**Background**
A pool-supplies company sells cleaning kits to garden and hardware chains, which renegotiate every year and drop products that come back as returns. It needs a suction pool cleaner: a head that moves over the floor and walls by itself, driven only by the water that the pool's filter pump draws through a hose. The hose and a suction regulator are supplied separately.

The maker is an injection moulder with hand assembly. Its moulds can't unscrew a thread.

**Goals**
- Clean floor and walls unattended, come back down from the waterline, and get away from walls and corners without help.
- Pick up sand, silt and small leaves. Grit up to 6 mm across that reaches the inlet must pass on to the hose.
- Not wind up the hose, however often the head turns.
- Let the owner replace the part that wears most without tools.

**Constraints**
- 50,000 a year.
- Pumps deliver 6 to 12 m³/h. The regulator limits suction at the hose end to 0.3 bar.
- Hose connection: the push-fit cuff of a 38 mm (1 1/2 inch) sectional pool hose, 50 mm deep.
- At most 600 mm long, 500 mm wide and 400 mm high, so that it fits the kit's carton; at most 2 kg without hose.
- Loads at the hose connection: 150 N pull along it and 60 N across its end. The head may be thrown against a wall with 15 N. Anything that the owner tightens must stand 5 N m.
- Chlorinated water to 3 m deep, sand and full sun. Nothing that touches the water may rust.

# The design

**What the water can do**

The only supply is suction. At 0.3 bar and 8 m³/h it carries 30,000 Pa × 0.00222 m³/s = 67 W, so power isn't scarce. The trouble is dirt. A turbine with gears would use that power well, but its blades stand in the way of leaves and 6 mm grit, and its bearings run in sand. A hard flap on a pivot is simpler, but again has a pivot in the dirty stream.

I choose a soft tube that snaps shut and opens by itself. Suction in a chamber round it pulls its flat waist open; the flow speeds up, pressure inside falls, and the waist shuts. Each stop of the water column jerks the head toward the hose and eases its grip on the floor, so it walks in small steps. There is no motor, gear or cable.

The diaphragm is TPE of 35 Shore A, 157 mm long with 2 mm walls. Its waist rests 1.6 mm open; each lip lifts about 10 mm, which gives some 21 mm. The slit ends in a round bulb of 2.5 mm radius at each fold, to spread the bending. This is the part that wears.

Behind it an inner pipe leads to the hose. Its bore goes from 25 mm down to 22.5 and back to 24.3, because a bore that only narrowed could hold the diaphragm open. At 8 m³/h the narrowest place sees 5.6 m/s, a dynamic pressure of 16 kPa. At 12 m³/h it would be 35 kPa, more than the suction allowed, so the excess of a large pump has to go through the regulator. The ring gap between inner pipe and outer tube, 2 mm at its narrowest, carries suction back to the chamber.

**Fitting a long tube into the carton**

Diaphragm, pipe and hose end in line reach 433 mm from the disc's axis. With the tube at 60 degrees to the floor, the head would stand 415 mm high; at 30 degrees it would be 609 mm long. Both miss. At 45 degrees the tube's end comes to about 544 long and 350 high, and the deflector wheel's edge to 566 and 372.

**Grip on the floor**

A foot alone, 136 mm across, would be compact. But at equal suction the hold-down force grows with the square of the radius, and its arm with the radius: a foot of 68 mm radius resists tipping only (68/208)³, about 1/29, as well as a disc that meets the floor at 208 mm. So a soft TPU disc, 450 mm over its 36 fins, turns freely round the foot. Its 42 holes keep a film of water under it, so that it doesn't stick fast.

The foot pad is TPU too, and stretches over the body's flange without screws. Seven slots, 10 mm high and about 1,160 mm² in all, let water in at 1.9 m/s. Six skids hold the disc 8.5 mm off the floor beside them.

**Coming down again, and leaving walls**

An upper pod holds foam and a lower one a steel slug: 24 cm³ × 7.85 = 189 g. The upper pod displaces about 200 cm³ and weighs about 60 g, so it lifts with 1.4 N. The pods stand 114 mm apart along the head, a couple of about 0.16 N m. On a wall this turns the leading side down.

A free-turning PP wheel, 286 mm across, rolls the head off a wall. Close above the nut it would leave the hose end leading by some 20 mm at a head-on wall, and the cleaner could stay stuck there. So the wheel sits 60 mm further up the tube, on a longer collar. There its edge leads the tube's end by about 20 mm, and the hose's cuff too; a larger wheel would also do that, but would reach lower and hinder climbing. When the wall lies more than about 70 degrees off straight ahead, the disc's soft edge comes first. The hose beyond the cuff still leans ahead, so the escape has to be tested with the hose on, and the longer collar bends more at a knock.

**Body and cassette**

The ABS body is one moulding, parted on its middle plane. Two shells would need a long weld down the barrel. In return, the bore must widen toward the foot, so that one long core draws out. The windows in the barrel flood the room round the chamber; closed, it would trap about 200 cm³ of air and lift the head by 2 N.

Diaphragm, chamber and inner pipe form a cassette that slides in from above. Latches would take every pulse on small hooks, so a PP nut clamps the chamber's head instead. The halves of the body's mould form the outer thread. The nut has four thread lugs, each formed through a window from above, since our moulds can't unscrew. The lugs cover 200 degrees and engage by 1.5 mm: about 147 mm². A hand's 5 N m gives some 300 N of clamping at a friction of 0.3; with the hose's 150 N that is 450/147 = 3 MPa. At a wet friction of 0.1 it would be some 800 N and 950/147 = 6.5 MPa; PP yields at about 30.

A welded seat in the throat traps the diaphragm's flange and squeezes it by 1.2 mm. That seals it and keeps the nut loaded.

**The hose turns on its own**

The outer tube runs in the chamber's head on a PVDF washer, with an EPDM O-ring, 39 × 2.5, as its seal. Friction should be about 0.2 N m, an estimate to be tested. Three lands over 40 mm take the side load, so it doesn't prise the nut. At the tube's weakest section, 149 mm from its end, 60 N gives 8,940 N mm and 4.8 MPa. The barrel at its windows sees about 3.3 MPa. ABS yields at about 40 MPa, so it bears both easily, even trebled at a notch.

All plastic parts are injection moulded; 50,000 a year carries the moulds. ABS is used wherever parts are welded ultrasonically. ABS and PP are UV-stabilised, and the TPU is a polyether grade for standing in water. Foam rod and steel bar are sawn to length, and the O-ring is bought.

**Assembly and service**

The seat is welded in. Each pod gets one cap, then its foam or steel, then the other cap. The cassette is put together and slid in until its keys drop into the barrel's notches. Washer, outer tube and nut follow, then foot pad and disc. Last, the wheel with its collar and cap snaps onto the nut. For service the owner undoes the nut, at most a turn and a half, and pulls tube and cassette out at the top.

**Check against the brief**

- Size: met, about 566 × 450 × 372 mm of the 600 × 500 × 400 allowed.
- Mass: about 1.7 kg by estimate, under 2 kg; to be weighed.
- Grit of 6 mm: met by the passages. The gap under the disc at the inlet is 8.5 mm high, the slots are 10, the pipe's bore is 22.5 mm, and the waist opens to about 21 mm with each pulse.
- Sand, silt and leaves: to be tested. The disc's rim lies on the floor, so leaves have to get under a soft edge.
- Cleaning, climbing, return and escape from corners: to be tested, with the head-on wall as the weak case.
- Pumps of 6 to 12 m³/h: starting at 6 is to be tested; 12 relies on the regulator.
- Hose connection: met, a taper from 39.0 to 37.4 mm over 50 mm, with four low barbs. Whether the cuff stays on at 150 N is to be tested.
- Hose not winding up: the swivel is endless; its friction is to be tested.
- Service without tools: met. The nut turns by hand, and the chamber's head then stands 7 mm above the spout to be gripped. The diaphragm's life isn't shown; it must be tested before release, as early wear means returns.
- Pull, side load and 5 N m: met in tube, barrel and thread by the stresses above; the nut's bridges between its windows have still to be worked out. When the disc grips, the hose's loads also go through the pad's soft lip, which is to be tested.
- Wall knock of 15 N: to be tested on the wheel and its snap. The collar isn't keyed and can slip round on the nut, which does no harm to the wheel's turning.
- Depth of 3 m: met. The larger pod cap, taken as a flat plate, sees 1.24 × 0.03 × 25.2²/2.4² = 4 MPa, a tenth of ABS's yield.
- Rust: met while the welds hold. The steel is zinc plated, but a leaking pod would let it rust, so every pod has to be leak-tested. If welds open in use, the slug must be stainless.
- Chlorine, sand and sun: to be tested. The plastics are chosen for them, but sand can get into the running gaps. Chlorine can slowly attack acetal, and a washer of it could fail, so the washer is moulded in PVDF, which pool chlorine doesn't attack; it costs more, and the swivel's friction has to be tested with it.
- Volume: not shown. In 250 shifts of 8 hours it is one cleaner every 2.4 minutes, against which moulding and hand assembly have to be timed; not costed.

One more open point: the diaphragm's squeeze, about 100 N by estimate, pulls on the seat's weld rather than pressing it shut. Over 217 mm of weld that is 0.5 N/mm, all the time; a lasting pull test must show that the weld bears it.

design.py (build123d, millimetres) builds the pieces and their assembly, and ends with product, the parts list, where each made piece names the folder of its shop programs. Its other words: bodies: what moves as one, the first standing still; joins: how the copies of a body hold; joints: a tree, each at 0 in the pose drawn; holds_by: the pair that keeps a setting, or hand, or load; order: each copy with the way it comes from, and how far; show: about six seconds of the product at work; comes_out: pulls right out; tube: a soft hose that may be pinched shut; limbs: a latch, tab or flap that bends as part of its piece; yearly: how many are made in a year; spec: the ratings, loads, sizes and flows of such a product; lead: screwed in along its way. Part 1 of 2:

FILE: design.py
"""Suction pool cleaner: one pulsing diaphragm in a quick-release cassette, a finned disc and a deflector wheel."""
import functools
import math

from build123d import *


# The tube leans toward -x. Pieces on it are drawn along their own z, which counts from where its axis crosses the disc's.
TILT = 45
AXIS_HEIGHT = 31
UP_TUBE = Vector(-math.cos(math.radians(TILT)), 0, math.sin(math.radians(TILT)))
TUBE_PLANE = Plane(origin=(0, 0, AXIS_HEIGHT), x_dir=(UP_TUBE.Z, 0, -UP_TUBE.X), z_dir=UP_TUBE)
TUBE = TUBE_PLANE.location
DRAFT = 0.6
SLOPE = math.tan(math.radians(DRAFT))
LONG_SLOPE = math.tan(math.radians(0.52))  # draft on long cores
WALL = 3.2  # of the barrel
PLAY = 0.2
RUN_PLAY = 0.3  # where pieces turn or slide in sandy water
LEAD_IN = 0.6
WELD_PLAY = 0.1  # of the spigots that locate welded pieces
DIRECTOR_H = 0.3  # the ridge that melts in an ultrasonic weld, 90 degrees at its tip
GATE_RELIEF = 0.7  # room for what is left of a gate, beside faces that seat or run

# Disc
DISC_R = 225
DISC_BORE_R = 49
HUB_R, HUB_UNDER, HUB_TOP, HUB_STEP = 70, 10.5, 13.5, 0.9
RAMP_R, RAMP_Z = 58, 8.5  # blends the disc into the sole
SKIDS, SKID_R, SKID_W = 6, 60, 4.5  # prop the ramp off the floor, and one takes the sprue
RIM_R, TONGUE_R, TONGUE_W, TONGUE_TIP_R, TONGUE_T = 189, 208, 21, 3, 2.5
FINS, FIN_ROOT_R, FIN_HEIGHT, FIN_TIP_R, FIN_T = 36, 170, 32, 7, 2.7
SPIRALS, SPIRAL_W, SPIRAL_H = 6, 1.8, 0.6
SPIRAL = [(81, -32), (98, -58), (120, -85), (145, -107), (166, -123)]  # radius, angle
DISC_HOLES = [(80, 2, 10.5), (92, -22, 9.5), (107, -41, 8.5), (123, -57, 7.5), (139, -71, 6.5), (155, -84, 5.5), (171, -96, 4.5)]  # radius, angle, diameter

# Foot pad; outlines are half plans, from the trailing side round to the nose
PAD_RIM = [(68, 28), (28, 68), (-28, 68), (-53, 49)]
PAD_NOSE = [(-45, 49), (-68, 36.5)]
PAD_OPENING = [(54, 22), (22, 54), (-21, 54), (-59, 32)]
RIM_UNDER, RIM_TOP, RIM_ROUND, NOSE_UNDER = 31.2, 40.8, 5.5, 31.5
NECK_R, PAD_WALL = 51.5, 2.7
TOE = [(-25, 38), (-54, 29)]
SOLE_R, SOLE_T, GROOVE_R, GROOVE_PLAY = 54, 5.8, 48.5, 0.5
SOLE_BORE_R = GROOVE_R - PAD_WALL
SOLE_SLOT_W, SOLE_MOUTH_W, SOLE_SLOT_H = 12, 44, HUB_UNDER - GROOVE_PLAY  # the slots reach up to the disc's groove
SOLE_SLOT_ANGLES = [22.5, 67.5, 112.5]  # to each side
LUG_X, LUG_W, LUG_OUT, LUG_UNDER = -17, 17, 66, 14.4

# Body
FLANGE = [(64.5, 26.5), (26.5, 64.5), (-26.5, 64.5), (-65, 34)]  # inside the pad's rim
FLANGE_UNDER, FLANGE_TOP = 34, 38
THROAT_START, THROAT_R, THROAT_BOW = -60, 41.4, 0.2
CREASE, CREASE_R, CREASE_STEP = 49, 38.2, 0.8
BELLY, BELLY_R = 110, 36
BARREL_TOP, BARREL_TOP_R = 226, 32.3
BARREL = [(CREASE_R - CREASE_STEP, CREASE + 1), (BELLY_R, BELLY), (BARREL_TOP_R, BARREL_TOP)]
SEAT_STEP, SEAT_STEP_R, SEAT_LEDGE = 44.5, 33.7, 1.6
BELLY_BORE_R = 32.5
SPOUT_END, SPOUT_R, SPOUT_BORE_R = 245.5, 27.1, 24.7  # the barrel's threaded end, under the nut
KEY_W, KEY_H = 6, 2.4  # clock the chamber in the spout
THREAD_START, THREAD_PITCH, THREAD_TURNS, THREAD_PHASE = 234.4, 5, 1.5, 180
THREAD_DEPTH, THREAD_CREST, LOAD_FLANK, BACK_FLANK = 1.8, 1.4, 7, 40  # a buttress thread
SPINE_R, SPINE_END = 1.4, 206
WINDOW = [(175, 0), (172, 4), (164, 7.5), (151, 11), (133, 14.5), (110, 16), (86, 14.5), (66, 11), (54, 7.5), (48.5, 4), (46, 0)]  # along the tube, half width
BARS, BAR_FIRST, BAR_PITCH, BAR_W, BAR_BOW_R, BAR_ROUND = 6, 60, 18.2, 3, 36, 1
FLOAT_AT, FLOAT_POD_R, FLOAT_POD_L = (-43.5, 219), 27.8, 76
BALLAST_AT, BALLAST_POD_R, BALLAST_POD_L = (-157.5, 82), 15.7, 58
PODS = [(FLOAT_AT, FLOAT_POD_R, FLOAT_POD_L), (BALLAST_AT, BALLAST_POD_R, BALLAST_POD_L)]
POD_WALL = 3
BAND_T, BAND_STEP, WEB_T = 4, 5, 3
BLEND_R, FOOT_BLEND_R = 2, 1
# Bands run along these stations: x, z, half width
BLADE = [(-22, 207, 24), (-28, 192, 27), (-33, 177, 34), (-36.5, 160, 43.5), (-37.5, 140, 54), (-34.5, 120, 60), (-29.5, 100, 59), (-24, 80, 52), (-21, 65, 44), (-22.5, 54, 41)]
LOWER_ARM = [(-30, 49, 40), (-41, 50, 39), (-56, 56.5, 36), (-77, 65.5, 30), (-98, 72.5, 23), (-118, 75.5, 18), (-135, 74.5, 16), (-153, 71, 15)]
STRUT = [(-168.5, 81, 13), (-171.5, 96, 13), (-172.5, 110, 14), (-171.5, 125, 16), (-168.5, 141, 21), (-163, 156, 28)]
BRIDGE = [(-155, 171, 35), (-143, 188, 37), (-129, 202, 33), (-106, 219, 25), (-83, 231, 20), (-65, 238, 18), (-47, 242, 17)]
# Webs on the barrel side of the bands: three points of the free edge
BLADE_WEB = [(-43, 199), (-52, 165), (-56, 123)]
ARM_WEB = [(-152, 84), (-125, 89), (-92, 91)]
STRUT_WEB = [(-158.5, 89), (-156.5, 113), (-150, 137)]
BRIDGE_WEB = [(-122, 190), (-98, 208), (-62, 221)]

# Pod caps, float and ballast
CAP_T, SPIGOT_L, SPIGOT_T, CAP_ROUND = 2.4, 4, 1.6, 1.5
CAP_DOME = 0.11  # its rise, as a share of the cap's radius
SWIRLS = 6
SWIRL = [(0.42, 8), (0.66, -41), (0.91, -70)]  # share of the cap's radius, angle
FLOAT_D, FLOAT_L = 49, 67.5  # closed-cell foam
BALLAST_D, BALLAST_L = 25, 49  # sealed in its pod

# Cassette seat
SEAT_FLOOR, SEAT_TOP, SEAT_WALL, SEAT_BORE_R, SEAT_LEAD_IN = 3, 62, 2.2, 16.5, 1.5
MOUTH_SQUEEZE = 1.2  # of the diaphragm's flange between nose and seat: it seals, takes up the cassette's length and keeps the nut loaded

# Chamber
NOSE_END, NOSE_R, NOSE_TOP, MOUTH_SEAT_R = 36, 23, 50, 19.1
CHAMBER_START, CHAMBER_R, CHAMBER_BORE_R = 64, 24, 22.2
HEAD_FLOOR, HEAD_RIM = 2.5, 1.8

# Swivel of the outer tube in the chamber's head
WASHER_BORE_R, WASHER_T = 22.5, 1.2
TUBE_FLANGE_R, TUBE_FLANGE_T, END_PLAY = 25, 3, 0.5  # the play is more than the flange tilts before the lands bear
FACE_TAPER = math.tan(math.radians(3))  # draft on the faces of flange and lands
TUBE_START, TUBE_SPIGOT_R, LAND_L, LAND_PLAY = 205, 19.7, 3, 0.15
ORING_BORE, ORING_CORD, GLAND_L = 39, 2.5, 3.4  # 50 Shore A, greased, stretched by 1% and squeezed by 14%

# Diaphragm: the common cassette size, 35 Shore A
MOUTH, MOUTH_R, MOUTH_BORE_R, MOUTH_BELL_R, NECK_END, DIAPHRAGM_R = 28, 22.5, 13.5, 15.5, 49, 16.2
BEADS, BEAD_PITCH, BEAD_R = 3, 3.2, 1.2
BEAD_SQUEEZE = 0.8
WAIST_START, WAIST_END, WAIST_R = 120, 130, 18.7
WAIST = (WAIST_START + WAIST_END) / 2
WAIST_GAP, LIP_T = 1.6, 2  # at rest
FOLD_R, FOLD_BLEND_R = 2.5, 5  # the slit ends in a round bulb at each fold, which spreads the bending
FLAT_START, SLEEVE_STEP = 54, 5
OUTLET_START, OUTLET_END, OUTLET_R = 166, 185, 18.7
RIBS, RIB_PITCH, RIB_T = 5, 5, 2
RING_AT, RING_W, RING_BORE_R = 178, 4, 17
PIPE_GRIP, RING_GRIP = 0.7, 0.1  # the outlet is moulded so much tighter than pipe and ring
LIP_LIFT = 10  # of each lip, when the waist has opened round

# Inner pipe; its bore widens again toward the hose, since a nozzle there would hold the diaphragm open
PIPE_START, PIPE_CORES_MEET, PIPE_END = 172, 310, 408
PIPE_R, PIPE_BORE_R, PIPE_WALL, PIPE_GROOVE = 14.5, 12.5, 1.5, 0.7
PIPE_RIBS, PIPE_RIB_T, PIPE_RIB_L, PIPE_RIB_AT = 4, 1.4, 20, (268, 370)

# Outer tube; its end is a taper of about 1 degree a side through 38 mm, for the push-fit cuff of a 38 mm (1 1/2 inch) pool hose
TUBE_END, TUBE_ROOT, TUBE_ROOT_R, TUBE_NECK_R = 433, 284, 18.4, 18.2
HOSE_D, CUFF_START = 38, 383
CUFF_R, CUFF_END_R = HOSE_D / 2 + 0.5, HOSE_D / 2 - 0.3
BARBS, BARB_FIRST, BARB_PITCH, BARB_H = 4, 404, 6, 0.25
TUBE_BORE_R, TUBE_CORES_MEET, CUFF_BORE_R = 15.4, 384, 16.1

# Nut
NUT_FOOT, NUT_BELLY, NUT_BELLY_R, NUT_EDGE, NUT_EDGE_R, NUT_ROUND = BARREL_TOP + 0.5, 238, 32.8, 253.5, 32.4, 0.6
NUT_TOP, NUT_TOP_R = 256, 30.5
SCALLOPS, SCALLOP_R, SCALLOP_DEPTH, SCALLOP_PHASE = 8, 56, 1.5, 7
NUT_NECK_R, NUT_NECK_WALL, NUT_NECK_TOP = 26.1, 2.4, 274
NUT_BEAD, NUT_BEAD_AT, NUT_BEAD_L, NUT_BEAD_W = 0.7, 259, 5, 15  # in four lengths, between the windows
LUGS, LUG_ANGLE = 4, 50  # one turn of thread in segments, each cored through a window under the collar

# Slotted collar and deflector wheel
COLLAR_R, COLLAR_WALL, COLLAR_SHOULDER_R = 29.3, 2.2, 31.8
HUB_CAP_R, HUB_CAP_TOP = 30.6, 350
BRIM_R, BRIM_T = 32.5, 1.6  # lies on the wheel's hub and keeps it on
SLOTS, SLOT_W, SLOT_TOP, SLOT_PHASE = 6, 9.5, 271, 52
JOURNAL_R = 29.2
WHEEL_AT, WHEEL_T, WHEEL_HUB_R = 339, 4.4, 36  # so far up that its edge meets a wall before the hose's cuff
BEARING_R, BEARING_L = 32.5, 4.8
SPRUE_PAD_AT, SPRUE_PAD_R = 34, 2  # under the hub, outside the face that runs on the collar's shoulder
RINGS = [(139.3, 7, 4.8), (79.5, 6.4, 4.8)]  # radius, width, thickness
SPOKES = 3
SPOKE_BACK = [(33, 18), (44, 0.5), (63, -3.5), (82, -7.5), (103, -14), (124, -22), (139, -28)]  # radius, angle
SPOKE_FRONT = [(139, -54), (128, -47.5), (113, -38), (97, -27.5), (80, -20.5), (63, -17), (46, -18.5), (33, -42)]
SPOKE_EYE = [(141, -31.5), (128, -27.5), (117, -27.5), (114, -32), (121, -39), (141, -48)]


def polar(radius, angle):
    return radius * math.cos(math.radians(angle)), radius * math.sin(math.radians(angle))


def between(a, b, at):
    """The value at `at` on the straight line through a and b, each (value, place)."""
    return a[0] + (b[0] - a[0]) * (at - a[1]) / (b[1] - a[1])


def read_off(rows, along):
    """The value at a station on straight lines through the rows; it stays the same beyond their ends."""
    along = min(max(along, rows[0][1]), rows[-1][1])
    return next(between(a, b, along) for a, b in zip(rows, rows[1:]) if along <= b[1])


def tangent(point, centre, radius, side):
    """Where a line from the point touches a circle, on its right (1) or left (-1)."""
    way = Vector(point) - centre
    return centre + (way.normalized() * radius).rotate(Axis.Z, side * math.degrees(math.acos(radius / way.length)))


def profile(points, plane=Plane.XZ, rounds=None):
    """A closed outline through points; rounds gives the radius of a corner by its index."""
    with BuildSketch(plane) as sketch:
        with BuildLine():
            Polyline(*points, close=True)
        make_face()
        for index, radius in (rounds or {}).items():
            fillet(sketch.vertices().sort_by_distance((*points[index], 0))[0], radius)
    return sketch.sketch


def plan(half, z):
    """A level outline from its half on the +y side."""
    return profile([(x, -y) for x, y in reversed(half)] + half, Plane.XY.offset(z))


def pod_plane(at):
    """The middle of a pod, with z along +y."""
    return Plane(origin=(at[0], 0, at[1]), x_dir=(1, 0, 0), z_dir=(0, 1, 0))


def disc_top(radius):
    return between((HUB_TOP - HUB_STEP, HUB_R), (TONGUE_T, TONGUE_R), radius)


def disc_under(radius):
    return between((HUB_UNDER, DISC_BORE_R), (0, TONGUE_R), radius)


def barrel_bore(along):
    return between((SEAT_STEP_R, SEAT_STEP), (BELLY_BORE_R, BELLY), along)


HEAD_STEP = SPOUT_END + HEAD_FLOOR
TUBE_FACE = HEAD_STEP + WASHER_T
CHAMBER_TOP = TUBE_FACE + TUBE_FLANGE_T + END_PLAY


def chamber_bore(along):
    return CHAMBER_BORE_R - (HEAD_STEP - along) * LONG_SLOPE


def tube_bore(along):
    return TUBE_BORE_R + (TUBE_CORES_MEET - along) * LONG_SLOPE


def director(radius, z, way):
    """Three corners, from the inside out, of a weld's ridge that stands up (1) or hangs down (-1) from a face at z."""
    return [(radius - DIRECTOR_H, z), (radius, z + way * DIRECTOR_H), (radius + DIRECTOR_H, z)]


def flank(radius, turned):
    """Where the spout's thread bears on the nut's, so many degrees from its start."""
    return THREAD_START + THREAD_PITCH * turned / 360 + (radius - SPOUT_R) * math.tan(math.radians(LOAD_FLANK))


def thread(root, crest, first, last):
    """A right-hand tooth between two angles from the thread's start. It lies above the load flank on the spout, and below it in the nut."""
    way = 1 if crest > root else -1
    foot, land = root - way * LEAD_IN, flank(crest, first) + way * THREAD_CREST
    back = land + (crest - foot) * math.tan(math.radians(BACK_FLANK))
    with BuildPart() as tooth:
        path = Helix(THREAD_PITCH, THREAD_PITCH * (last - first) / 360, crest, center=(0, 0, flank(crest, first)))
        sweep(profile([(foot, flank(foot, first)), (crest, flank(crest, first)), (crest, land), (foot, back)]), path=path, is_frenet=True)
    return tooth.part.rotate(Axis.Z, THREAD_PHASE + first)


@functools.cache
def fin():
    """One fin, standing on +x."""
    with BuildPart() as part:
        with BuildSketch(Plane.XZ):
            with BuildLine():
                tip = Vector(DISC_R - FIN_TIP_R, FIN_HEIGHT - FIN_TIP_R)
                root, heel = (FIN_ROOT_R - 1, disc_top(FIN_ROOT_R) - 1), (TONGUE_R - 0.9, TONGUE_T - 0.3)
                back, front = Line(root, tangent(root, tip, FIN_TIP_R, -1)), Line(heel, tangent(heel, tip, FIN_TIP_R, 1))
                ThreePointArc(back @ 1, (DISC_R, FIN_HEIGHT - FIN_TIP_R), front @ 1)
                Line(root, heel)
            make_face()
        extrude(amount=FIN_T, both=True)
        top = FIN_T / 2 - 2 * FIN_HEIGHT * SLOPE
        extrude(profile([(-FIN_T / 2, 0), (FIN_T / 2, 0), (top, 2 * FIN_HEIGHT), (-top, 2 * FIN_HEIGHT)], Plane.YZ), amount=DISC_R + 1, dir=(1, 0, 0), mode=Mode.INTERSECT)
    return part.part


def spirals():
    """The raised spiral lines on the disc's web."""
    with BuildPart() as part:
        with BuildSketch():
            for k in range(SPIRALS):
                with BuildLine():
                    outer, inner = [Spline(*[polar(r + side * SPIRAL_W / 2, a + k * 360 / SPIRALS) for r, a in SPIRAL]) for side in (1, -1)]
                    Line(outer @ 0, inner @ 0)
                    Line(outer @ 1, inner @ 1)
                make_face()
        extrude(amount=HUB_TOP + 1, dir=(0, 0, 1))
        revolve(profile([(HUB_R, disc_top(HUB_R) - 1), (RIM_R, disc_top(RIM_R) - 1), (RIM_R, disc_top(RIM_R) + SPIRAL_H), (HUB_R, disc_top(HUB_R) + SPIRAL_H)]), Axis.Z, mode=Mode.INTERSECT)
    return part.part


def make_disc():
    with BuildPart() as disc:
        # Web, with the hub that runs in the pad's groove and the ramp under it
        revolve(profile([(DISC_BORE_R, HUB_UNDER), (RAMP_R - 1, HUB_UNDER), (RAMP_R, RAMP_Z), (RAMP_R + 1.5, RAMP_Z), (HUB_R + 3, disc_under(HUB_R + 3)), (TONGUE_R + 1, disc_under(TONGUE_R)),
                         (TONGUE_R + 1, disc_top(TONGUE_R + 1)), (HUB_R, disc_top(HUB_R)), (HUB_R - 0.5, HUB_TOP), (DISC_BORE_R, HUB_TOP)]), Axis.Z)
        with PolarLocations(SKID_R, SKIDS, 180 / SKIDS):
            Cone(SKID_W / 2 - 0.3, SKID_W / 2, HUB_UNDER, align=(Align.CENTER, Align.CENTER, Align.MIN))
        # Rim with a tongue under each fin
        with BuildSketch(Plane.XY.offset(-1)):
            Circle(RIM_R)
            with BuildSketch(mode=Mode.PRIVATE) as tongue:
                with BuildLine():
                    tip = CenterArc((TONGUE_R - TONGUE_TIP_R, 0), TONGUE_TIP_R, -65, 130)
                    Polyline(tip @ 1, (RIM_R - 1, TONGUE_W / 2), (RIM_R - 1, -TONGUE_W / 2), tip @ 0)
                make_face()
            with PolarLocations(0, FINS):
                add(tongue.sketch)
        extrude(amount=HUB_TOP + 2, mode=Mode.INTERSECT)
        with PolarLocations(0, FINS):
            add(fin())
        add(spirals())
        # Spiral rows of holes, which keep a film of water under the disc
        with BuildSketch():
            for radius, angle, diameter in DISC_HOLES:
                with PolarLocations(radius, SPIRALS, angle):
                    Circle(diameter / 2)
        extrude(amount=HUB_TOP, mode=Mode.SUBTRACT)
    return disc.part


@functools.cache
def throat(grow=0.0):
    """The outside of throat and barrel."""
    with BuildPart() as part:
        with BuildSketch(Plane.XZ):
            with BuildLine():
                side = Spline((THROAT_R + grow, THROAT_START), ((THROAT_R + CREASE_R) / 2 + THROAT_BOW + grow, (THROAT_START + CREASE - 1) / 2), (CREASE_R + grow, CREASE - 1))
                Polyline(side @ 1, *[(radius + grow, along) for radius, along in BARREL], (0, BARREL_TOP), (0, THROAT_START), side @ 0)
            make_face()
        revolve(axis=Axis.Z)
    return part.part.moved(TUBE)


@functools.cache
def pad_outside():
    groove_high = HUB_TOP + GROOVE_PLAY
    with BuildPart() as part:
        extrude(plan(PAD_RIM, RIM_UNDER), amount=RIM_TOP - RIM_UNDER, dir=(0, 0, 1))
        fillet(part.edges().group_by(Axis.Z)[-1], RIM_ROUND)
        fillet(part.edges().group_by(Axis.Z)[0], PAD_WALL)
        with BuildPart() as nose:
            extrude(plan(PAD_NOSE, NOSE_UNDER), amount=RIM_TOP - NOSE_UNDER - PLAY, dir=(0, 0, 1))
            fillet(nose.edges().filter_by(Plane.XY), RIM_ROUND / 4)
        # Sole, groove for the disc, and neck
        revolve(profile([(0, 0), (SOLE_R - PLAY, 0), (SOLE_R, SOLE_SLOT_H), (GROOVE_R, SOLE_SLOT_H), (GROOVE_R, groove_high), (NECK_R, groove_high + PLAY), (NECK_R, RIM_UNDER + 1), (0, RIM_UNDER + 1)], rounds={1: 2, 5: 0.8}), Axis.Z)
        extrude(plan(TOE, LUG_UNDER), amount=PAD_WALL, dir=(0, 0, 1))
        # A lug to each side keeps the disc from folding up
        with BuildSketch(Plane.XY.offset(LUG_UNDER)):
            with Locations((LUG_X, 0)):
                RectangleRounded(LUG_W, 2 * LUG_OUT, 1)
        extrude(amount=FLANGE_UNDER - LUG_UNDER)
    return part.part


def make_foot_pad():
    with BuildPart() as pad:
        add(pad_outside())
        revolve(profile([(0, 0), (SOLE_R - SOLE_T, 0), (SOLE_R - SOLE_T - PLAY, SOLE_SLOT_H - 4), (SOLE_BORE_R, SOLE_SLOT_H - 1), (SOLE_BORE_R, SOLE_SLOT_H), (SOLE_BORE_R + 0.1, HUB_TOP + 2),
                         (NECK_R - PAD_WALL, HUB_TOP + 5), (NECK_R - PAD_WALL + PLAY, RIM_UNDER), (NECK_R, FLANGE_UNDER + 1), (0, FLANGE_UNDER + 1)]), Axis.Z, mode=Mode.SUBTRACT)
        # The lugs are cored out from above
        with BuildSketch(Plane.XY.offset(FLANGE_UNDER)):
            with Locations((LUG_X, 0)):
                RectangleRounded(LUG_W - 2 * PAD_WALL, 2 * (LUG_OUT - PAD_WALL), 1)
            Circle(NECK_R + PLAY, mode=Mode.SUBTRACT)
        extrude(amount=LUG_UNDER + PAD_WALL - FLANGE_UNDER, mode=Mode.SUBTRACT)
        # The rim's lip is stretched over the body's flange
        extrude(plan(FLANGE, FLANGE_UNDER), amount=FLANGE_TOP - FLANGE_UNDER, dir=(0, 0, 1), mode=Mode.SUBTRACT)
        extrude(plan(PAD_OPENING, FLANGE_TOP), amount=RIM_TOP - FLANGE_TOP, dir=(0, 0, 1), mode=Mode.SUBTRACT)
        with BuildPart(mode=Mode.SUBTRACT):
            add(throat(FOOT_BLEND_R + PLAY))
            split(bisect_by=Plane.XY.offset(FLANGE_TOP - 1))
            split(bisect_by=Plane.YZ, keep=Keep.BOTTOM)
        # Slots let water and dirt in under the sole
        for angle, width in [(side * a, SOLE_SLOT_W) for a in SOLE_SLOT_ANGLES for side in (1, -1)] + [(180, SOLE_MOUTH_W)]:
            slot = profile([(-width / 2 - 0.5, -1), (width / 2 + 0.5, -1), (width / 2, SOLE_SLOT_H), (-width / 2, SOLE_SLOT_H)], Plane.YZ.rotated((0, 0, angle)))
            extrude(slot, amount=SOLE_R + 1, dir=(*polar(1, angle), 0), mode=Mode.SUBTRACT)
    return pad.part


def band(stations):
    """A ribbon across the body through stations (x, z, half width); it thins from the middle to its round edges."""
    edge = Edge.make_spline([(x, half, z) for x, z, half in stations])
    count = round(edge.length / BAND_STEP)
    sections = []
    for k in range(count + 1):
        at, way = edge.position_at(k / count), edge.tangent_at(k / count)
        lip = BAND_T / 2 - at.Y * SLOPE
        flat = at.Y - lip
        with BuildSketch(Plane(origin=(at.X, 0, at.Z), x_dir=(0, 1, 0), z_dir=(way.X, 0, way.Z))) as section:
            with BuildLine():
                Polyline((flat, lip), (0, BAND_T / 2), (-flat, lip))
                ThreePointArc((-flat, lip), (-at.Y, 0), (-flat, -lip))
                Polyline((-flat, -lip), (0, -BAND_T / 2), (flat, -lip))
                ThreePointArc((flat, -lip), (at.Y, 0), (flat, lip))
            make_face()
        sections.append(section.sketch.face())
    with BuildPart() as part:
        loft(sections)
    return part.part


def web(stations, free_edge):
    """The rib in the middle plane between a band's stations and a curved free edge."""
    root = [(x, z) for x, z, _ in stations]
    with BuildSketch(Plane.XZ) as sketch:
        with BuildLine():
            Spline(*root)
            ThreePointArc(*free_edge)
            Line(root[0], free_edge[0])
            Line(root[-1], free_edge[-1])
        make_face()
    return sketch.sketch


def window():
    """The openings of a side window, between its bowed bars."""
    with BuildSketch(Plane(TUBE_PLANE.origin, x_dir=UP_TUBE, z_dir=(0, 1, 0))) as sketch:
        with BuildLine():
            Spline(*WINDOW, *[(along, -half) for along, half in WINDOW[-2:0:-1]], periodic=True)
        make_face()
        for k in range(BARS):
            with BuildSketch(mode=Mode.SUBTRACT):
                with Locations((BAR_FIRST + k * BAR_PITCH + BAR_BOW_R, 0)):
                    Circle(BAR_BOW_R + BAR_W / 2)
                    Circle(BAR_BOW_R - BAR_W / 2, mode=Mode.SUBTRACT)
                    Rectangle(2 * BAR_BOW_R, 3 * BAR_BOW_R, align=(Align.MIN, Align.CENTER), mode=Mode.SUBTRACT)
    return sketch.sketch


SPOUT_MOUTH = [(SPOUT_BORE_R, SPOUT_END - LEAD_IN), (SPOUT_BORE_R + LEAD_IN / 2, SPOUT_END)]
BARREL_BORE = [(THROAT_R - WALL, THROAT_START), (SEAT_STEP_R + SEAT_LEDGE, SEAT_STEP), (SEAT_STEP_R, SEAT_STEP), (BELLY_BORE_R, BELLY), (BARREL_TOP_R - WALL, BARREL_TOP - 2 * WALL),
               (SPOUT_BORE_R + PLAY, BARREL_TOP - WALL / 2), SPOUT_MOUTH[0]]


@functools.cache
def barrel_core():
    """The room in throat, barrel and spout, which widens toward the foot, with a ledge for the seat."""
    return pod(BARREL_BORE + SPOUT_MOUTH[1:]).moved(TUBE)


def on_barrel(edge):
    """Whether an edge lies on the barrel's outside, above the lowest bar."""
    middle = TUBE_PLANE.to_local_coords(edge @ 0.5)
    return middle.Z > BAR_FIRST and abs(math.hypot(middle.X, middle.Y) - read_off(BARREL, middle.Z)) < 0.05


def spout():
    """The barrel's end, with the thread for the nut and two notches for the chamber's keys."""
    with BuildPart() as part:
        add(pod([(SPOUT_R + LEAD_IN, BARREL_TOP), (SPOUT_R, BARREL_TOP + LEAD_IN), (SPOUT_R, SPOUT_END)]))
        add(thread(SPOUT_R, SPOUT_R + THREAD_DEPTH, 0, THREAD_TURNS * 360))
        half, floor = KEY_W / 2 + PLAY, SPOUT_END - KEY_H - PLAY
        extrude(profile([(-half, floor), (half, floor), (half + LEAD_IN, SPOUT_END + 1), (-half - LEAD_IN, SPOUT_END + 1)]), amount=BARREL_TOP_R, both=True, mode=Mode.SUBTRACT)
    return part.part.moved(TUBE)


def spine():
    """The low round rib along the barrel's back, from the blade's web to the bridge's."""
    start, end = [Vector(read_off(BARREL, along) - PLAY, 0, along) for along in (BELLY - 3, SPINE_END)]
    with BuildPart() as part:
        with BuildSketch(Plane(origin=start, x_dir=(end - start).cross(Vector(0, 1, 0)), z_dir=end - start)):
            Circle(SPINE_R)
        extrude(amount=(end - start).length)
    return part.part.moved(TUBE)


def seams(part, kind):
    """The edges where faces of that kind meet the throat, the barrel or a pod."""
    on_round = set(part.faces().filter_by(lambda face: face.geom_type in (GeomType.CONE, GeomType.REVOLUTION)).edges())
    return ShapeList(edge for edge in part.faces().filter_by(kind).edges() if edge in on_round)


@functools.cache
def body_outside():
    with BuildPart() as part:
        add(throat())
        split(bisect_by=Plane.XY.offset(FLANGE_UNDER))
        # Octagonal flange; its top falls to each side for draft
        with BuildPart():
            (heel, heel_y), (nose, nose_y), width = FLANGE[0], FLANGE[-1], FLANGE[1][1]
            outline = [(heel - heel_y * SLOPE, heel_y), *FLANGE[1:-1], (nose + nose_y * SLOPE, nose_y)]
            extrude(profile([(heel, 0), *outline, (nose, 0), *[(x, -y) for x, y in reversed(outline)]], Plane.XY.offset(FLANGE_UNDER)), amount=FLANGE_TOP - FLANGE_UNDER, dir=(0, 0, 1))
            eave = FLANGE_TOP - 2 * width * SLOPE
            extrude(profile([(-2 * width, 0), (2 * width, 0), (2 * width, eave), (0, FLANGE_TOP), (-2 * width, eave)], Plane.YZ), amount=2 * width, both=True, mode=Mode.INTERSECT)
        fillet(seams(part, GeomType.PLANE).filter_by_position(Axis.Z, FLANGE_UNDER + 1, RIM_TOP), FOOT_BLEND_R)
        for at, radius, length in PODS:
            end = radius - length / 2 * SLOPE
            with Locations(pod_plane(at)):
                add(pod([(end, -length / 2), (radius, 0), (end, length / 2)]))
        for stations in (BLADE + LOWER_ARM, STRUT + BRIDGE):
            add(band(stations))
        for stations, free_edge in ((BLADE[:7], BLADE_WEB), (LOWER_ARM[:2:-1], ARM_WEB), (STRUT, STRUT_WEB), (BRIDGE[1:], BRIDGE_WEB)):
            extrude(web(stations, free_edge), amount=WEB_T / 2, both=True)
        # Blends all round the bands' roots on the barrel
        roots = seams(part, GeomType.BSPLINE).filter_by_position(Axis.Z, RIM_TOP + 2, 2 * FLOAT_AT[1])
        loops = [seam for seam in Wire.combine(roots, 0.001) if seam.is_closed and seam.bounding_box().min.Y < 0 < seam.bounding_box().max.Y]
        fillet([edge for edge in roots if any(seam.distance_to(edge @ 0.5) < 0.01 for seam in loops)], BLEND_R)
    return part.part


def pod(side):
    """A solid of revolution about z whose side runs through (radius, z)."""
    with BuildPart() as part:
        revolve(profile([(0, side[0][1]), *side, (0, side[-1][1])]), Axis.Z)
    return part.part


def make_body():
    with BuildPart() as body:
        add(body_outside())
        add(spine())
        add(spout())
        add(barrel_core(), mode=Mode.SUBTRACT)
        # Each pod is cored from both ends
        for at, radius, length in PODS:
            mouth, end = radius - POD_WALL + length / 2 * SLOPE, length / 2
            side = [(mouth + LEAD_IN / 2, end), (mouth, end - LEAD_IN)]
            with Locations(pod_plane(at)):
                add(pod([*[(r, -z) for r, z in side], (radius - POD_WALL, 0), *side[::-1]]), mode=Mode.SUBTRACT)
        extrude(window(), amount=THROAT_R, both=True, mode=Mode.SUBTRACT)
        fillet(body.edges(Select.NEW).filter_by(on_barrel), BAR_ROUND)
    return body.part


def pod_cap(pod_r, pod_l, rib_w):
    """A domed cap with six swirl ribs. Its spigot locates it in the pod; the ridge on the step round that melts into the pod's end and seals it."""
    outer, spigot = pod_r - pod_l / 2 * SLOPE, pod_r - POD_WALL + (pod_l / 2 - SPIGOT_L) * SLOPE - WELD_PLAY
    edge, inner, rise = outer - 0.05, spigot - SPIGOT_T, CAP_DOME * outer
    sphere = (edge ** 2 + rise ** 2) / (2 * rise)

    def dome(radius):
        return CAP_T + rise - sphere + math.sqrt(sphere ** 2 - radius ** 2)

    with BuildPart() as cap:
        with BuildSketch(Plane.XZ) as section:
            with BuildLine():
                under = RadiusArc((0, dome(0) - CAP_T), (inner, dome(inner) - CAP_T), sphere)
                rim = Polyline(under @ 1, (inner + 0.1, -SPIGOT_L), (spigot - 0.4, -SPIGOT_L), (spigot - 0.05, LEAD_IN - SPIGOT_L), (spigot, 0), *director(pod_r - POD_WALL / 2 + 0.15, 0, -1), (outer, 0), (edge, CAP_T))
                top = RadiusArc((0, dome(0)), rim @ 1, sphere)
                Line(top @ 0, under @ 0)
            make_face()
            fillet(section.vertices().sort_by_distance((edge, CAP_T, 0))[0], CAP_ROUND)
        revolve(axis=Axis.Z)
        with BuildPart(mode=Mode.PRIVATE) as rib:
            with BuildLine() as swirl:
                arc = ThreePointArc(*[(*polar(share * outer, angle), dome(share * outer) - 0.1) for share, angle in SWIRL])
            with BuildSketch(Plane(origin=arc @ 0, x_dir=(arc % 0).cross(Vector(0, 0, 1)).cross(arc % 0), z_dir=arc % 0)):
                Circle(rib_w / 2)
            sweep(path=swirl.line)
            with Locations(arc @ 0, arc @ 1):
                Sphere(rib_w / 2 + 0.05)
        with PolarLocations(0, SWIRLS):
            add(rib.part)
    return cap.part


def make_float_cap():
    return pod_cap(FLOAT_POD_R, FLOAT_POD_L, 2)


def make_ballast_cap():
    return pod_cap(BALLAST_POD_R, BALLAST_POD_L, 1.4)


def make_float():
    with BuildPart() as part:
        Cylinder(FLOAT_D / 2, FLOAT_L)
    return part.part


def make_ballast():
    with BuildPart() as part:
        Cylinder(BALLAST_D / 2, BALLAST_L)
    return part.part


SEAT_UNDER, SOCKET_FLOOR = SEAT_STEP - SEAT_FLOOR, MOUTH + MOUTH_SQUEEZE


def make_cassette_seat():
    """A cup welded under the throat's ledge, which shuts the throat off from the windows. Its socket centres the chamber's nose, and the socket's floor traps the diaphragm's flange."""
    socket, bottom = NOSE_R + PLAY, SOCKET_FLOOR - SEAT_FLOOR
    foot, top, lip = SEAT_STEP_R - WELD_PLAY, barrel_bore(SEAT_TOP) - PLAY, SEAT_STEP_R + SEAT_LEDGE - PLAY
    with BuildPart() as seat:
        revolve(profile([(SEAT_BORE_R + 1.5, bottom), (socket + SEAT_WALL, bottom), (socket + SEAT_WALL + RUN_PLAY, SEAT_UNDER), (lip, SEAT_UNDER), (lip, SEAT_STEP), *director(SEAT_STEP_R + SEAT_LEDGE / 2, SEAT_STEP, 1)[::-1],
                         (foot, SEAT_STEP), (top, SEAT_TOP - LEAD_IN), (top - LEAD_IN, SEAT_TOP), (top - SEAT_WALL + 0.4, SEAT_TOP), (top - SEAT_WALL, SEAT_STEP), (socket + SEAT_LEAD_IN, SEAT_STEP),
                         (socket + 0.15, SEAT_STEP - SEAT_LEAD_IN), (socket, SOCKET_FLOOR), (SEAT_BORE_R, SOCKET_FLOOR), (SEAT_BORE_R + 0.05, SOCKET_FLOOR - 1)], rounds={1: 2.5, 2: 1, 12: 1.2, 15: 0.8}), Axis.Z)
    return seat.part


POCKET_R = SPOUT_R - HEAD_RIM
CHAMBER_SEAT_BORE = [(MOUTH_SEAT_R + LEAD_IN, NOSE_END), (MOUTH_SEAT_R + 0.15, NOSE_END + LEAD_IN), (MOUTH_SEAT_R, NOSE_TOP)]
CHAMBER_MAIN_BORE = [(MOUTH_SEAT_R, NOSE_TOP), (chamber_bore(CHAMBER_START), CHAMBER_START), (chamber_bore(HEAD_STEP - 1.5), HEAD_STEP - 1.5), (CHAMBER_BORE_R + LEAD_IN, HEAD_STEP), (POCKET_R, HEAD_STEP),
                     (POCKET_R + 0.05, CHAMBER_TOP - 0.3), (POCKET_R + 0.3, CHAMBER_TOP)]


def make_chamber():
    """The room round the diaphragm. It slides in through the spout, and the nut clamps its head on the spout's end; the pocket in the head leaves the outer tube's flange free to turn."""
    with BuildPart() as chamber:
        add(pod([(NOSE_R - LEAD_IN, NOSE_END), (NOSE_R, NOSE_END + 1), (NOSE_R, NOSE_TOP), (CHAMBER_R, CHAMBER_START), (SPOUT_BORE_R - PLAY, SPOUT_END), (SPOUT_R, SPOUT_END), (SPOUT_R, CHAMBER_TOP - 0.3), (SPOUT_R - 0.3, CHAMBER_TOP)]))
        half, tip = KEY_W / 2, SPOUT_END - KEY_H
        extrude(profile([(-half, SPOUT_END + 1), (-half, tip + LEAD_IN), (LEAD_IN - half, tip), (half - LEAD_IN, tip), (half, tip + LEAD_IN), (half, SPOUT_END + 1)]), amount=SPOUT_R - RUN_PLAY, both=True)
        # The head clears the body's gate on the spout's end, either way round
        with BuildSketch(Plane.XZ):
            with Locations((SPOUT_BORE_R + PLAY, SPOUT_END)):
                Rectangle(WALL, 2 * GATE_RELIEF, align=(Align.MIN, Align.CENTER))
            mirror(about=Plane.YZ)
        extrude(amount=SPOUT_R, both=True, mode=Mode.SUBTRACT)
        add(pod(CHAMBER_SEAT_BORE + CHAMBER_MAIN_BORE[1:]), mode=Mode.SUBTRACT)
    return chamber.part


def make_thrust_washer():
    """Suction draws the outer tube's flange onto it."""
    with BuildPart() as washer:
        with BuildSketch(Plane.XY.offset(HEAD_STEP)):
            Circle(POCKET_R - PLAY)
            Circle(WASHER_BORE_R, mode=Mode.SUBTRACT)
            # A flat keeps the gate off the pocket's wall
            with Locations((POCKET_R - PLAY - GATE_RELIEF, 0)):
                Rectangle(POCKET_R, POCKET_R, align=(Align.MIN, Align.CENTER), mode=Mode.SUBTRACT)
        extrude(amount=WASHER_T)
    return washer.part


# The passage in the diaphragm's sleeve: half its width over the folds, and half its height between the flats, each (value, station)
SLEEVE_WIDTH = [(DIAPHRAGM_R - LIP_T, NECK_END), (WAIST_R - LIP_T, WAIST_START - 8), (WAIST_R - LIP_T, WAIST_END + 6), (PIPE_R + 1, OUTLET_START)]
SLEEVE_GAP = [(DIAPHRAGM_R - LIP_T, FLAT_START), (WAIST_GAP / 2, WAIST_START), (WAIST_GAP / 2, WAIST_END), (PIPE_R + 1, OUTLET_START - 2)]


def sleeve_section(along, wall):
    """The sleeve's smooth outline, `wall` outside its passage: a circle with two flats and round corners, which close up to a slit between two bulbs."""
    width, gap, fold = read_off(SLEEVE_WIDTH, along) + wall, read_off(SLEEVE_GAP, along) + wall, FOLD_R + wall
    with BuildSketch() as section:
        if gap < fold:
            Rectangle(2 * gap, 2 * (width - fold))
            with Locations((0, width - fold), (0, fold - width)):
                Circle(fold)
            fillet(section.vertices().filter_by(lambda corner: abs(abs(corner.X) - gap) < 0.001), FOLD_BLEND_R - wall)
        else:
            Circle(width)
            if gap < width - PLAY:
                Rectangle(2 * gap, 3 * width, mode=Mode.INTERSECT)
                fillet(section.vertices(), fold)
        Rectangle(2 * width, 2 * width, align=Align.MIN, mode=Mode.INTERSECT)
    quarter = Wire(section.edges().filter_by(lambda edge: min((edge @ 0.5).X, (edge @ 0.5).Y) > 0.001))
    points = [quarter @ (k / 12) for k in range(13)]
    points = [(p.X, p.Y) for p in (points if points[0].Y < points[-1].Y else points[::-1])]
    half = points[:-1] + [(-x, y) for x, y in points[:0:-1]]
    with BuildSketch(Plane.XY.offset(along)) as outline:
        with BuildLine():
            Spline(*half, *[(-x, -y) for x, y in half], periodic=True)
        make_face()
    return outline.sketch.face()


def sleeve(wall, start, end):
    """Its sections stand closer at the outlet, where the flats run out, so that the wall stays even there."""
    count = round((end - start) / SLEEVE_STEP)
    sections = [sleeve_section(start + (end - start) * k / count, wall) for k in (*range(count), count - 0.5, count)]
    with BuildPart() as part:
        loft(sections)
    return part.part


@functools.cache
def diaphragm_passage():
    socket, lip, ring = PIPE_R - PIPE_GRIP, PIPE_R - PIPE_GRIP - PIPE_GROOVE, RING_W / 2
    with BuildPart() as part:
        add(pod([(MOUTH_BELL_R, MOUTH), (MOUTH_BELL_R - 0.5, MOUTH + 1), (MOUTH_BELL_R - 0.8, NECK_END - 4), (MOUTH_BORE_R, NECK_END - 1)]))
        add(sleeve(0, NECK_END - 4.5, OUTLET_START))
        # The outlet's lip catches in the inner pipe's groove
        add(pod([(PIPE_R + 0.7, OUTLET_START), (PIPE_BORE_R, PIPE_START - 2), (PIPE_BORE_R, PIPE_START), (socket, PIPE_START), (socket, RING_AT - ring), (lip, RING_AT - ring), (lip, RING_AT + ring), (socket, RING_AT + ring),
                 (socket, OUTLET_END - 1.5), (PIPE_R + LEAD_IN, OUTLET_END)]))
    return part.part


@functools.cache
def diaphragm_outside():
    seal, land, groove, ring = MOUTH_SEAT_R + BEAD_SQUEEZE - BEAD_R, MOUTH_SEAT_R - 0.3, RING_BORE_R + RING_GRIP, RING_W / 2
    with BuildPart() as part:
        add(pod([(MOUTH_R - 2, MOUTH), (MOUTH_R, MOUTH + 3.5), (MOUTH_R, NOSE_END - 0.5), (MOUTH_R - 0.4, NOSE_END), (land, NOSE_END), (land, NECK_END - 1.5), (DIAPHRAGM_R - 0.5, NECK_END + 0.5)]))
        add(sleeve(LIP_T, NECK_END - 4.5, OUTLET_START))
        add(pod([(OUTLET_R - 1, OUTLET_START), (OUTLET_R - 1, PIPE_START - 2), (OUTLET_R, PIPE_START), (OUTLET_R, RING_AT - ring), (groove, RING_AT - ring), (groove, RING_AT + ring),
                 (OUTLET_R - 0.3, RING_AT + ring), (OUTLET_R - 0.3, OUTLET_END - 2), (OUTLET_R - 1.5, OUTLET_END)]))
        # Sealing beads, which are squeezed in the chamber's nose
        with Locations(*[(0, 0, NOSE_END + (k + 0.8) * BEAD_PITCH) for k in range(BEADS)]):
            Torus(seal, BEAD_R)
        # Ribs keep the outlet side from folding
        with BuildPart():
            rib = [(-2, WAIST_END), (2, WAIST_END), (DIAPHRAGM_R - 3, WAIST_END + 6), (DIAPHRAGM_R - 0.5, OUTLET_START - 2), (0.5 - DIAPHRAGM_R, OUTLET_START - 2), (3 - DIAPHRAGM_R, WAIST_END + 6)]
            for k in range(RIBS):
                y = (k - (RIBS - 1) / 2) * RIB_PITCH
                narrow = math.sqrt(1 - ((abs(y) + RIB_T / 2) / (OUTLET_R - 1)) ** 2)
                extrude(profile([(x * narrow, z) for x, z in rib], Plane.XZ.offset(y)), amount=RIB_T / 2, both=True)
    return part.part


def make_diaphragm():
    with BuildPart() as diaphragm:
        add(diaphragm_outside())
        add(diaphragm_passage(), mode=Mode.SUBTRACT)
    return diaphragm.part


def make_retaining_ring():
    with BuildPart() as ring:
        with BuildSketch(Plane.XY.offset(RING_AT - RING_W / 2)):
            Circle(OUTLET_R)
            Circle(RING_BORE_R, mode=Mode.SUBTRACT)
        extrude(amount=RING_W)
        chamfer(ring.edges().filter_by(GeomType.CIRCLE), 0.5)
    return ring.part


PIPE_WAIST_R = PIPE_BORE_R - (PIPE_CORES_MEET - PIPE_START) * LONG_SLOPE
PIPE_BORE = [(PIPE_BORE_R, PIPE_START), (PIPE_WAIST_R, PIPE_CORES_MEET), (PIPE_WAIST_R + (PIPE_END - PIPE_CORES_MEET) * LONG_SLOPE, PIPE_END)]


def make_inner_pipe():
    low, high = RING_AT - RING_W / 2, RING_AT + RING_W / 2
    with BuildPart() as pipe:
        add(pod([(PIPE_R - 0.4, PIPE_START), (PIPE_R, PIPE_START + 1), (PIPE_R, low), (PIPE_R - PIPE_GROOVE, low), (PIPE_R - PIPE_GROOVE, high), (PIPE_R, high), (PIPE_R, OUTLET_END), *[(r + PIPE_WALL, z) for r, z in PIPE_BORE[1:]]]))
        # Ribs centre it in the outer tube and leave the ring gap to the chamber open
        for at in PIPE_RIB_AT:
            tip = tube_bore(at + PIPE_RIB_L / 2) - RUN_PLAY
            for k in range(PIPE_RIBS):
                rib = [(PIPE_WAIST_R, at - PIPE_RIB_L / 2 - 4), (tip, at - PIPE_RIB_L / 2), (tip, at + PIPE_RIB_L / 2), (PIPE_WAIST_R, at + PIPE_RIB_L / 2 + 10)]
                extrude(profile(rib, Plane.XZ.rotated((0, 0, k * 360 / PIPE_RIBS))), amount=PIPE_RIB_T / 2, both=True)
        add(pod(PIPE_BORE), mode=Mode.SUBTRACT)
    return pipe.part


GLAND = TUBE_START + LAND_L
TUBE_GATE_R = TUBE_FLANGE_R - GATE_RELIEF
TUBE_LOW_BORE = [(tube_bore(TUBE_START) + LEAD_IN, TUBE_START), (tube_bore(TUBE_START + 1), TUBE_START + 1), (TUBE_BORE_R, TUBE_CORES_MEET)]
TUBE_HIGH_BORE = [(TUBE_BORE_R, TUBE_CORES_MEET), (CUFF_BORE_R, TUBE_CORES_MEET + 2), (CUFF_BORE_R + (TUBE_END - TUBE_CORES_MEET) * LONG_SLOPE, TUBE_END)]


def land(start):
    """The corners of a ring on the outer tube's spigot that runs in the chamber's bore."""
    radius = chamber_bore(start) - LAND_PLAY
    flare = (radius - TUBE_SPIGOT_R) * FACE_TAPER
    return [(TUBE_SPIGOT_R, start - flare), (radius - 0.3, start), (radius, start + 0.5), (radius, start + LAND_L - 0.2), (radius - 0.2, start + LAND_L), (TUBE_SPIGOT_R, start + LAND_L + flare)]

def make_outer_tube():
    """The hose's swivel. Its lands run in the chamber and carry the hose's side load, the O-ring lies between the lower two, and the flange turns between washer and nut."""
    back, barbs = TUBE_FACE + TUBE_FLANGE_T, []
    face = [(radius, TUBE_FACE + (radius - WASHER_BORE_R) * FACE_TAPER) for radius in (TUBE_SPIGOT_R + 1, TUBE_FLANGE_R)]
    back_face = [(radius, back - (radius - NUT_LIP_R - 0.5) * FACE_TAPER) for radius in (TUBE_FLANGE_R, TUBE_SPIGOT_R + 0.5)]
    for k in range(BARBS):
        at = BARB_FIRST + k * BARB_PITCH
        radius = between((CUFF_R, CUFF_START + 1), (CUFF_END_R, TUBE_END), at)
        barbs += [(radius, at), (radius + BARB_H, at + 0.1)]
    with BuildPart() as tube:
        add(pod([*land(TUBE_START)[1:], *land(GLAND + GLAND_L), *land(SPOUT_END - LAND_L), (TUBE_SPIGOT_R, TUBE_FACE - 1), *face, *back_face, (TUBE_SPIGOT_R, back + 0.8),
                 (TUBE_ROOT_R, TUBE_ROOT), (TUBE_NECK_R, CUFF_START), (CUFF_R, CUFF_START + 1), *barbs, (CUFF_END_R, TUBE_END - LEAD_IN), (CUFF_END_R - 0.4, TUBE_END)]))
        add(pod(TUBE_LOW_BORE + TUBE_HIGH_BORE[1:]), mode=Mode.SUBTRACT)
        # A flat on the flange's rim keeps the gate off the pocket's wall
        edge, half = TUBE_GATE_R - TUBE_FLANGE_R / 2 * SLOPE, TUBE_FLANGE_R / 2
        flat = [(TUBE_GATE_R, 0), (edge, -half), (TUBE_FLANGE_R + 1, -half), (TUBE_FLANGE_R + 1, half), (edge, half)]
        extrude(profile(flat, Plane.XY.offset(TUBE_FACE)), amount=TUBE_FLANGE_T, dir=(0, 0, 1), mode=Mode.SUBTRACT)
    return tube.part


NUT_CREST_R = SPOUT_R + RUN_PLAY
NUT_ROOT_R, NUT_LIP_R, NUT_LIP_TOP = NUT_CREST_R + THREAD_DEPTH, TUBE_SPIGOT_R + 0.8, CHAMBER_TOP + 2.8
NUT_BORE = [(NUT_ROOT_R + LEAD_IN, NUT_FOOT), (NUT_ROOT_R + PLAY, NUT_FOOT + LEAD_IN), (NUT_ROOT_R - PLAY, CHAMBER_TOP - 3), (NUT_CREST_R + 0.2, CHAMBER_TOP), (NUT_LIP_R + 0.5, CHAMBER_TOP), (NUT_LIP_R + 0.05, CHAMBER_TOP + 0.5), (NUT_LIP_R, NUT_LIP_TOP)]
NUT_NECK_BORE = [(NUT_LIP_R, NUT_LIP_TOP), (NUT_NECK_R - NUT_NECK_WALL - 1, NUT_LIP_TOP), (NUT_NECK_R - NUT_NECK_WALL - 0.35, NUT_LIP_TOP + 1), (NUT_NECK_R - NUT_NECK_WALL, NUT_NECK_TOP)]
# Where each lug begins, in degrees from the start of the spout's thread, when the nut is tight
LUG_STARTS = [(THREAD_TURNS - 1) * 180 + (k + 0.5) * 360 / LUGS - LUG_ANGLE / 2 for k in range(LUGS)]


def nut_window(first):
    """The opening over a lug."""
    with BuildPart() as part:
        for z, inner, outer, spare in ((flank(NUT_CREST_R, first) - 0.3, NUT_CREST_R + 0.1, NUT_ROOT_R + 0.15, -0.2), (NUT_TOP, NUT_NECK_R + LEAD_IN, NUT_ROOT_R + 0.5, 1.5)):
            with BuildSketch(Plane.XY.offset(z)):
                with BuildLine():
                    inside, outside = [CenterArc((0, 0), radius, THREAD_PHASE + first - spare, LUG_ANGLE + 2 * spare) for radius in (inner, outer)]
                    Line(inside @ 0, outside @ 0)
                    Line(inside @ 1, outside @ 1)
                make_face()
        loft()
    return part.part


def make_nut():
    """Screws onto the spout and clamps the chamber's head; undone by hand, it lets the whole cassette out. The bead on its neck holds the collar."""
    bead, half = NUT_NECK_R + NUT_BEAD, NUT_BEAD_W / 2
    with BuildPart() as nut:
        revolve(profile([(BARREL_TOP_R, NUT_FOOT), (NUT_BELLY_R, NUT_BELLY), (NUT_EDGE_R, NUT_EDGE), (NUT_TOP_R + 0.05, NUT_EDGE), (NUT_TOP_R, NUT_TOP), (NUT_NECK_R, NUT_TOP),
                         (NUT_NECK_R - 0.3, NUT_NECK_TOP - LEAD_IN), (NUT_NECK_R - 0.3 - LEAD_IN, NUT_NECK_TOP), *NUT_NECK_BORE[:0:-1], *NUT_BORE[::-1]], rounds={2: NUT_ROUND, 4: NUT_ROUND}), Axis.Z)
        with BuildPart(mode=Mode.PRIVATE) as catch:
            revolve(profile([(bead - 1.5, NUT_BEAD_AT - 0.05), (bead, NUT_BEAD_AT), (bead - 0.1, NUT_BEAD_AT + NUT_BEAD_L), (bead - 1.5, NUT_BEAD_AT + NUT_BEAD_L + 4)]), Axis.Z)
            extrude(profile([(-half, NUT_TOP), (half, NUT_TOP), (half - 1, NUT_NECK_TOP), (1 - half, NUT_NECK_TOP)], Plane.YZ), amount=NUT_TOP_R, dir=(1, 0, 0), mode=Mode.INTERSECT)
        with PolarLocations(0, LUGS):
            add(catch.part)
        for first in LUG_STARTS:
            add(nut_window(first), mode=Mode.SUBTRACT)
            add(thread(NUT_ROOT_R, NUT_CREST_R, first, first + LUG_ANGLE))
        # Dished finger scallops
        with Locations((0, 0, NUT_EDGE + 1)):
            with PolarLocations(NUT_EDGE_R - SCALLOP_DEPTH + SCALLOP_R, SCALLOPS, SCALLOP_PHASE):
                Sphere(SCALLOP_R, mode=Mode.SUBTRACT)
    return nut.part


JOURNAL_START, JOURNAL_END = WHEEL_AT - BEARING_L / 2 - RUN_PLAY, WHEEL_AT + BEARING_L / 2 + RUN_PLAY
COLLAR_TOP, COLLAR_BORE_R = HUB_CAP_TOP - COLLAR_WALL, COLLAR_R - COLLAR_WALL - PLAY
COLLAR_END_R, COLLAR_CATCH = JOURNAL_R - 0.12, NUT_BEAD_AT - PLAY
COLLAR_MOUTH_R = COLLAR_BORE_R + (COLLAR_TOP - COLLAR_CATCH) * LONG_SLOPE


def make_collar():
    """Six fingers snap under the square ledge of the nut's bead; the deflector wheel runs on the journal above its shoulder, which goes on up into the hub cap."""
    foot, grip, flare = NUT_TOP + 0.1, NUT_NECK_R + 0.05, JOURNAL_START - 3.4
    with BuildPart() as collar:
        revolve(profile([(COLLAR_BORE_R, foot), (COLLAR_R - PLAY, foot), (COLLAR_R - PLAY + (flare - foot) * LONG_SLOPE, flare), (COLLAR_SHOULDER_R, JOURNAL_START - 2), (COLLAR_SHOULDER_R, JOURNAL_START), (JOURNAL_R, JOURNAL_START),
                         (COLLAR_END_R, COLLAR_TOP - 0.5), (COLLAR_END_R - 0.25, COLLAR_TOP), (COLLAR_MOUTH_R, COLLAR_TOP), (COLLAR_BORE_R, COLLAR_CATCH), (grip, COLLAR_CATCH), (grip, COLLAR_CATCH - 0.5)], rounds={2: 2}), Axis.Z)
        with BuildPart(mode=Mode.PRIVATE) as slot:
            extrude(profile([(-SLOT_W / 2 - PLAY, foot - 1), (SLOT_W / 2 + PLAY, foot - 1), (SLOT_W / 2, SLOT_TOP), (-SLOT_W / 2, SLOT_TOP)], Plane.YZ), amount=2 * COLLAR_R, dir=(1, 0, 0))
        with PolarLocations(0, SLOTS, SLOT_PHASE):
            add(slot.part, mode=Mode.SUBTRACT)
    return collar.part


def make_hub_cap():
    """Its brim shuts the deflector wheel in. It is welded to the collar's end, under its roof and well away from the journal."""
    hole, skirt = CUFF_R + 0.5, COLLAR_END_R + WELD_PLAY
    with BuildPart() as cap:
        revolve(profile([(hole, HUB_CAP_TOP), (HUB_CAP_R - 0.1, HUB_CAP_TOP), (HUB_CAP_R, JOURNAL_END + BRIM_T), (BRIM_R - 0.05, JOURNAL_END + BRIM_T), (BRIM_R, JOURNAL_END), (skirt + 0.35, JOURNAL_END), (skirt + 0.07, JOURNAL_END + 0.4),
                         (skirt, COLLAR_TOP), *director((COLLAR_MOUTH_R + COLLAR_END_R) / 2 - 0.1, COLLAR_TOP, -1)[::-1], (hole, COLLAR_TOP)], rounds={1: 1.2, 2: 0.8, 3: 0.6}), Axis.Z)
    return cap.part


def make_deflector():
    with BuildPart() as wheel:
        with BuildSketch():
            Circle(WHEEL_HUB_R)
            # Swept spokes, each forked round an eye at the rim
            with BuildSketch(mode=Mode.PRIVATE) as spoke:
                with BuildLine():
                    back, front = Spline(*[polar(*p) for p in SPOKE_BACK]), Spline(*[polar(*p) for p in SPOKE_FRONT])
                    RadiusArc(back @ 1, front @ 0, SPOKE_BACK[-1][0])
                    Line(front @ 1, back @ 0)
                make_face()
                with BuildLine():
                    eye = Spline(*[polar(*p) for p in SPOKE_EYE])
                    RadiusArc(eye @ 0, eye @ 1, SPOKE_EYE[0][0])
                make_face(mode=Mode.SUBTRACT)
            with PolarLocations(0, SPOKES):
                add(spoke.sketch)
        extrude(amount=WHEEL_T / 2, both=True)
        # Plain bearing in the hub
        Cylinder(BEARING_R, BEARING_L)
        with Locations((SPRUE_PAD_AT, 0)):
            Cylinder(SPRUE_PAD_R, BEARING_L / 2, align=(Align.CENTER, Align.CENTER, Align.MAX))
        bore = JOURNAL_R + RUN_PLAY
        add(pod([(bore + 0.3, -BEARING_L / 2), (bore, 0.3 - BEARING_L / 2), (bore, BEARING_L / 2 - 0.3), (bore + 0.3, BEARING_L / 2)]), mode=Mode.SUBTRACT)
        with BuildSketch(Plane.XZ):
            for radius, width, thickness in RINGS:
                with Locations((radius, 0)):
                    Ellipse(width / 2, thickness / 2)
        revolve(axis=Axis.Z)
    return wheel.part


def make_o_ring():
    with BuildPart() as ring:
        Torus((ORING_BORE + ORING_CORD) / 2, ORING_CORD / 2)
    return ring.part


def cap_places(at, length):
    return [pod_plane(at).location * Rot(turn, 0, 0) * Pos(0, 0, length / 2) for turn in (180, 0)]


def on_tube(along):
    return list(TUBE_PLANE.origin + UP_TUBE * along)


if __name__ == "__main__":
    float_cap, ballast_cap = make_float_cap(), make_ballast_cap()
    assembly = Compound(children=[
        Location() * make_disc(),  # Disc-1
        Location() * make_foot_pad(),  # Foot pad-1
        Location() * make_body(),  # Body-1
        pod_plane(FLOAT_AT).location * make_float(),  # Float-1
        *[place * float_cap for place in cap_places(FLOAT_AT, FLOAT_POD_L)],  # Float cap
        pod_plane(BALLAST_AT).location * make_ballast(),  # Ballast-1
        *[place * ballast_cap for place in cap_places(BALLAST_AT, BALLAST_POD_L)],  # Ballast cap
        TUBE * make_cassette_seat(),  # Cassette seat-1
        TUBE * make_chamber(),  # Chamber-1
        TUBE * make_diaphragm(),  # Diaphragm-1
        TUBE * make_retaining_ring(),  # Retaining ring-1
        TUBE * make_inner_pipe(),  # Inner pipe-1
        TUBE * make_thrust_washer(),  # Thrust washer-1
        TUBE * Pos(0, 0, GLAND + GLAND_L / 2) * make_o_ring(),  # O-ring-1
        TUBE * make_outer_tube(),  # Outer tube-1
        TUBE * make_nut(),  # Nut-1
        TUBE * make_collar(),  # Collar-1
        TUBE * Pos(0, 0, WHEEL_AT) * make_deflector(),  # Deflector-1
        TUBE * make_hub_cap(),  # Hub cap-1
    ])

WHITE, BLUE, DISC_BLUE = "#f0edf2 plastic", "#1a1f96 plastic", "#2c40b8 plastic"
UP, DOWN = list(UP_TUBE), list(-UP_TUBE)


def lift(root, travel=LIP_LIFT):
    return round(math.degrees(math.atan2(travel, abs(WAIST - root))), 2)


def lip(name, side, root):
    """One of the diaphragm's four flat walls, which bends at its root to open or shut the waist."""
    x, z = sorted((side * 0.1, side * MOUTH_R)), sorted((root, WAIST))
    return {"name": name, "of": "Diaphragm-1", "box": [[x[0], -MOUTH_BORE_R, z[0]], [x[1], MOUTH_BORE_R, z[1]]], "at": list(TUBE_PLANE.from_local_coords((side * MOUTH_BORE_R / 2, 0, root))),
            "axis": [0, side if root < WAIST else -side, 0], "range": [lift(root, -WAIST_GAP / 2), lift(root)], "holds_by": "load"}


LIPS = {"upper lip": (1, NECK_END + 5), "lower lip": (-1, NECK_END + 5), "upper back": (1, OUTLET_START), "lower back": (-1, OUTLET_START)}
OPEN = {name: lift(root) for name, (_, root) in LIPS.items()}
SHUT = {name: lift(root, -WAIST_GAP / 2) for name, (_, root) in LIPS.items()}

product = {
    "name": "Diaphragm suction pool cleaner",
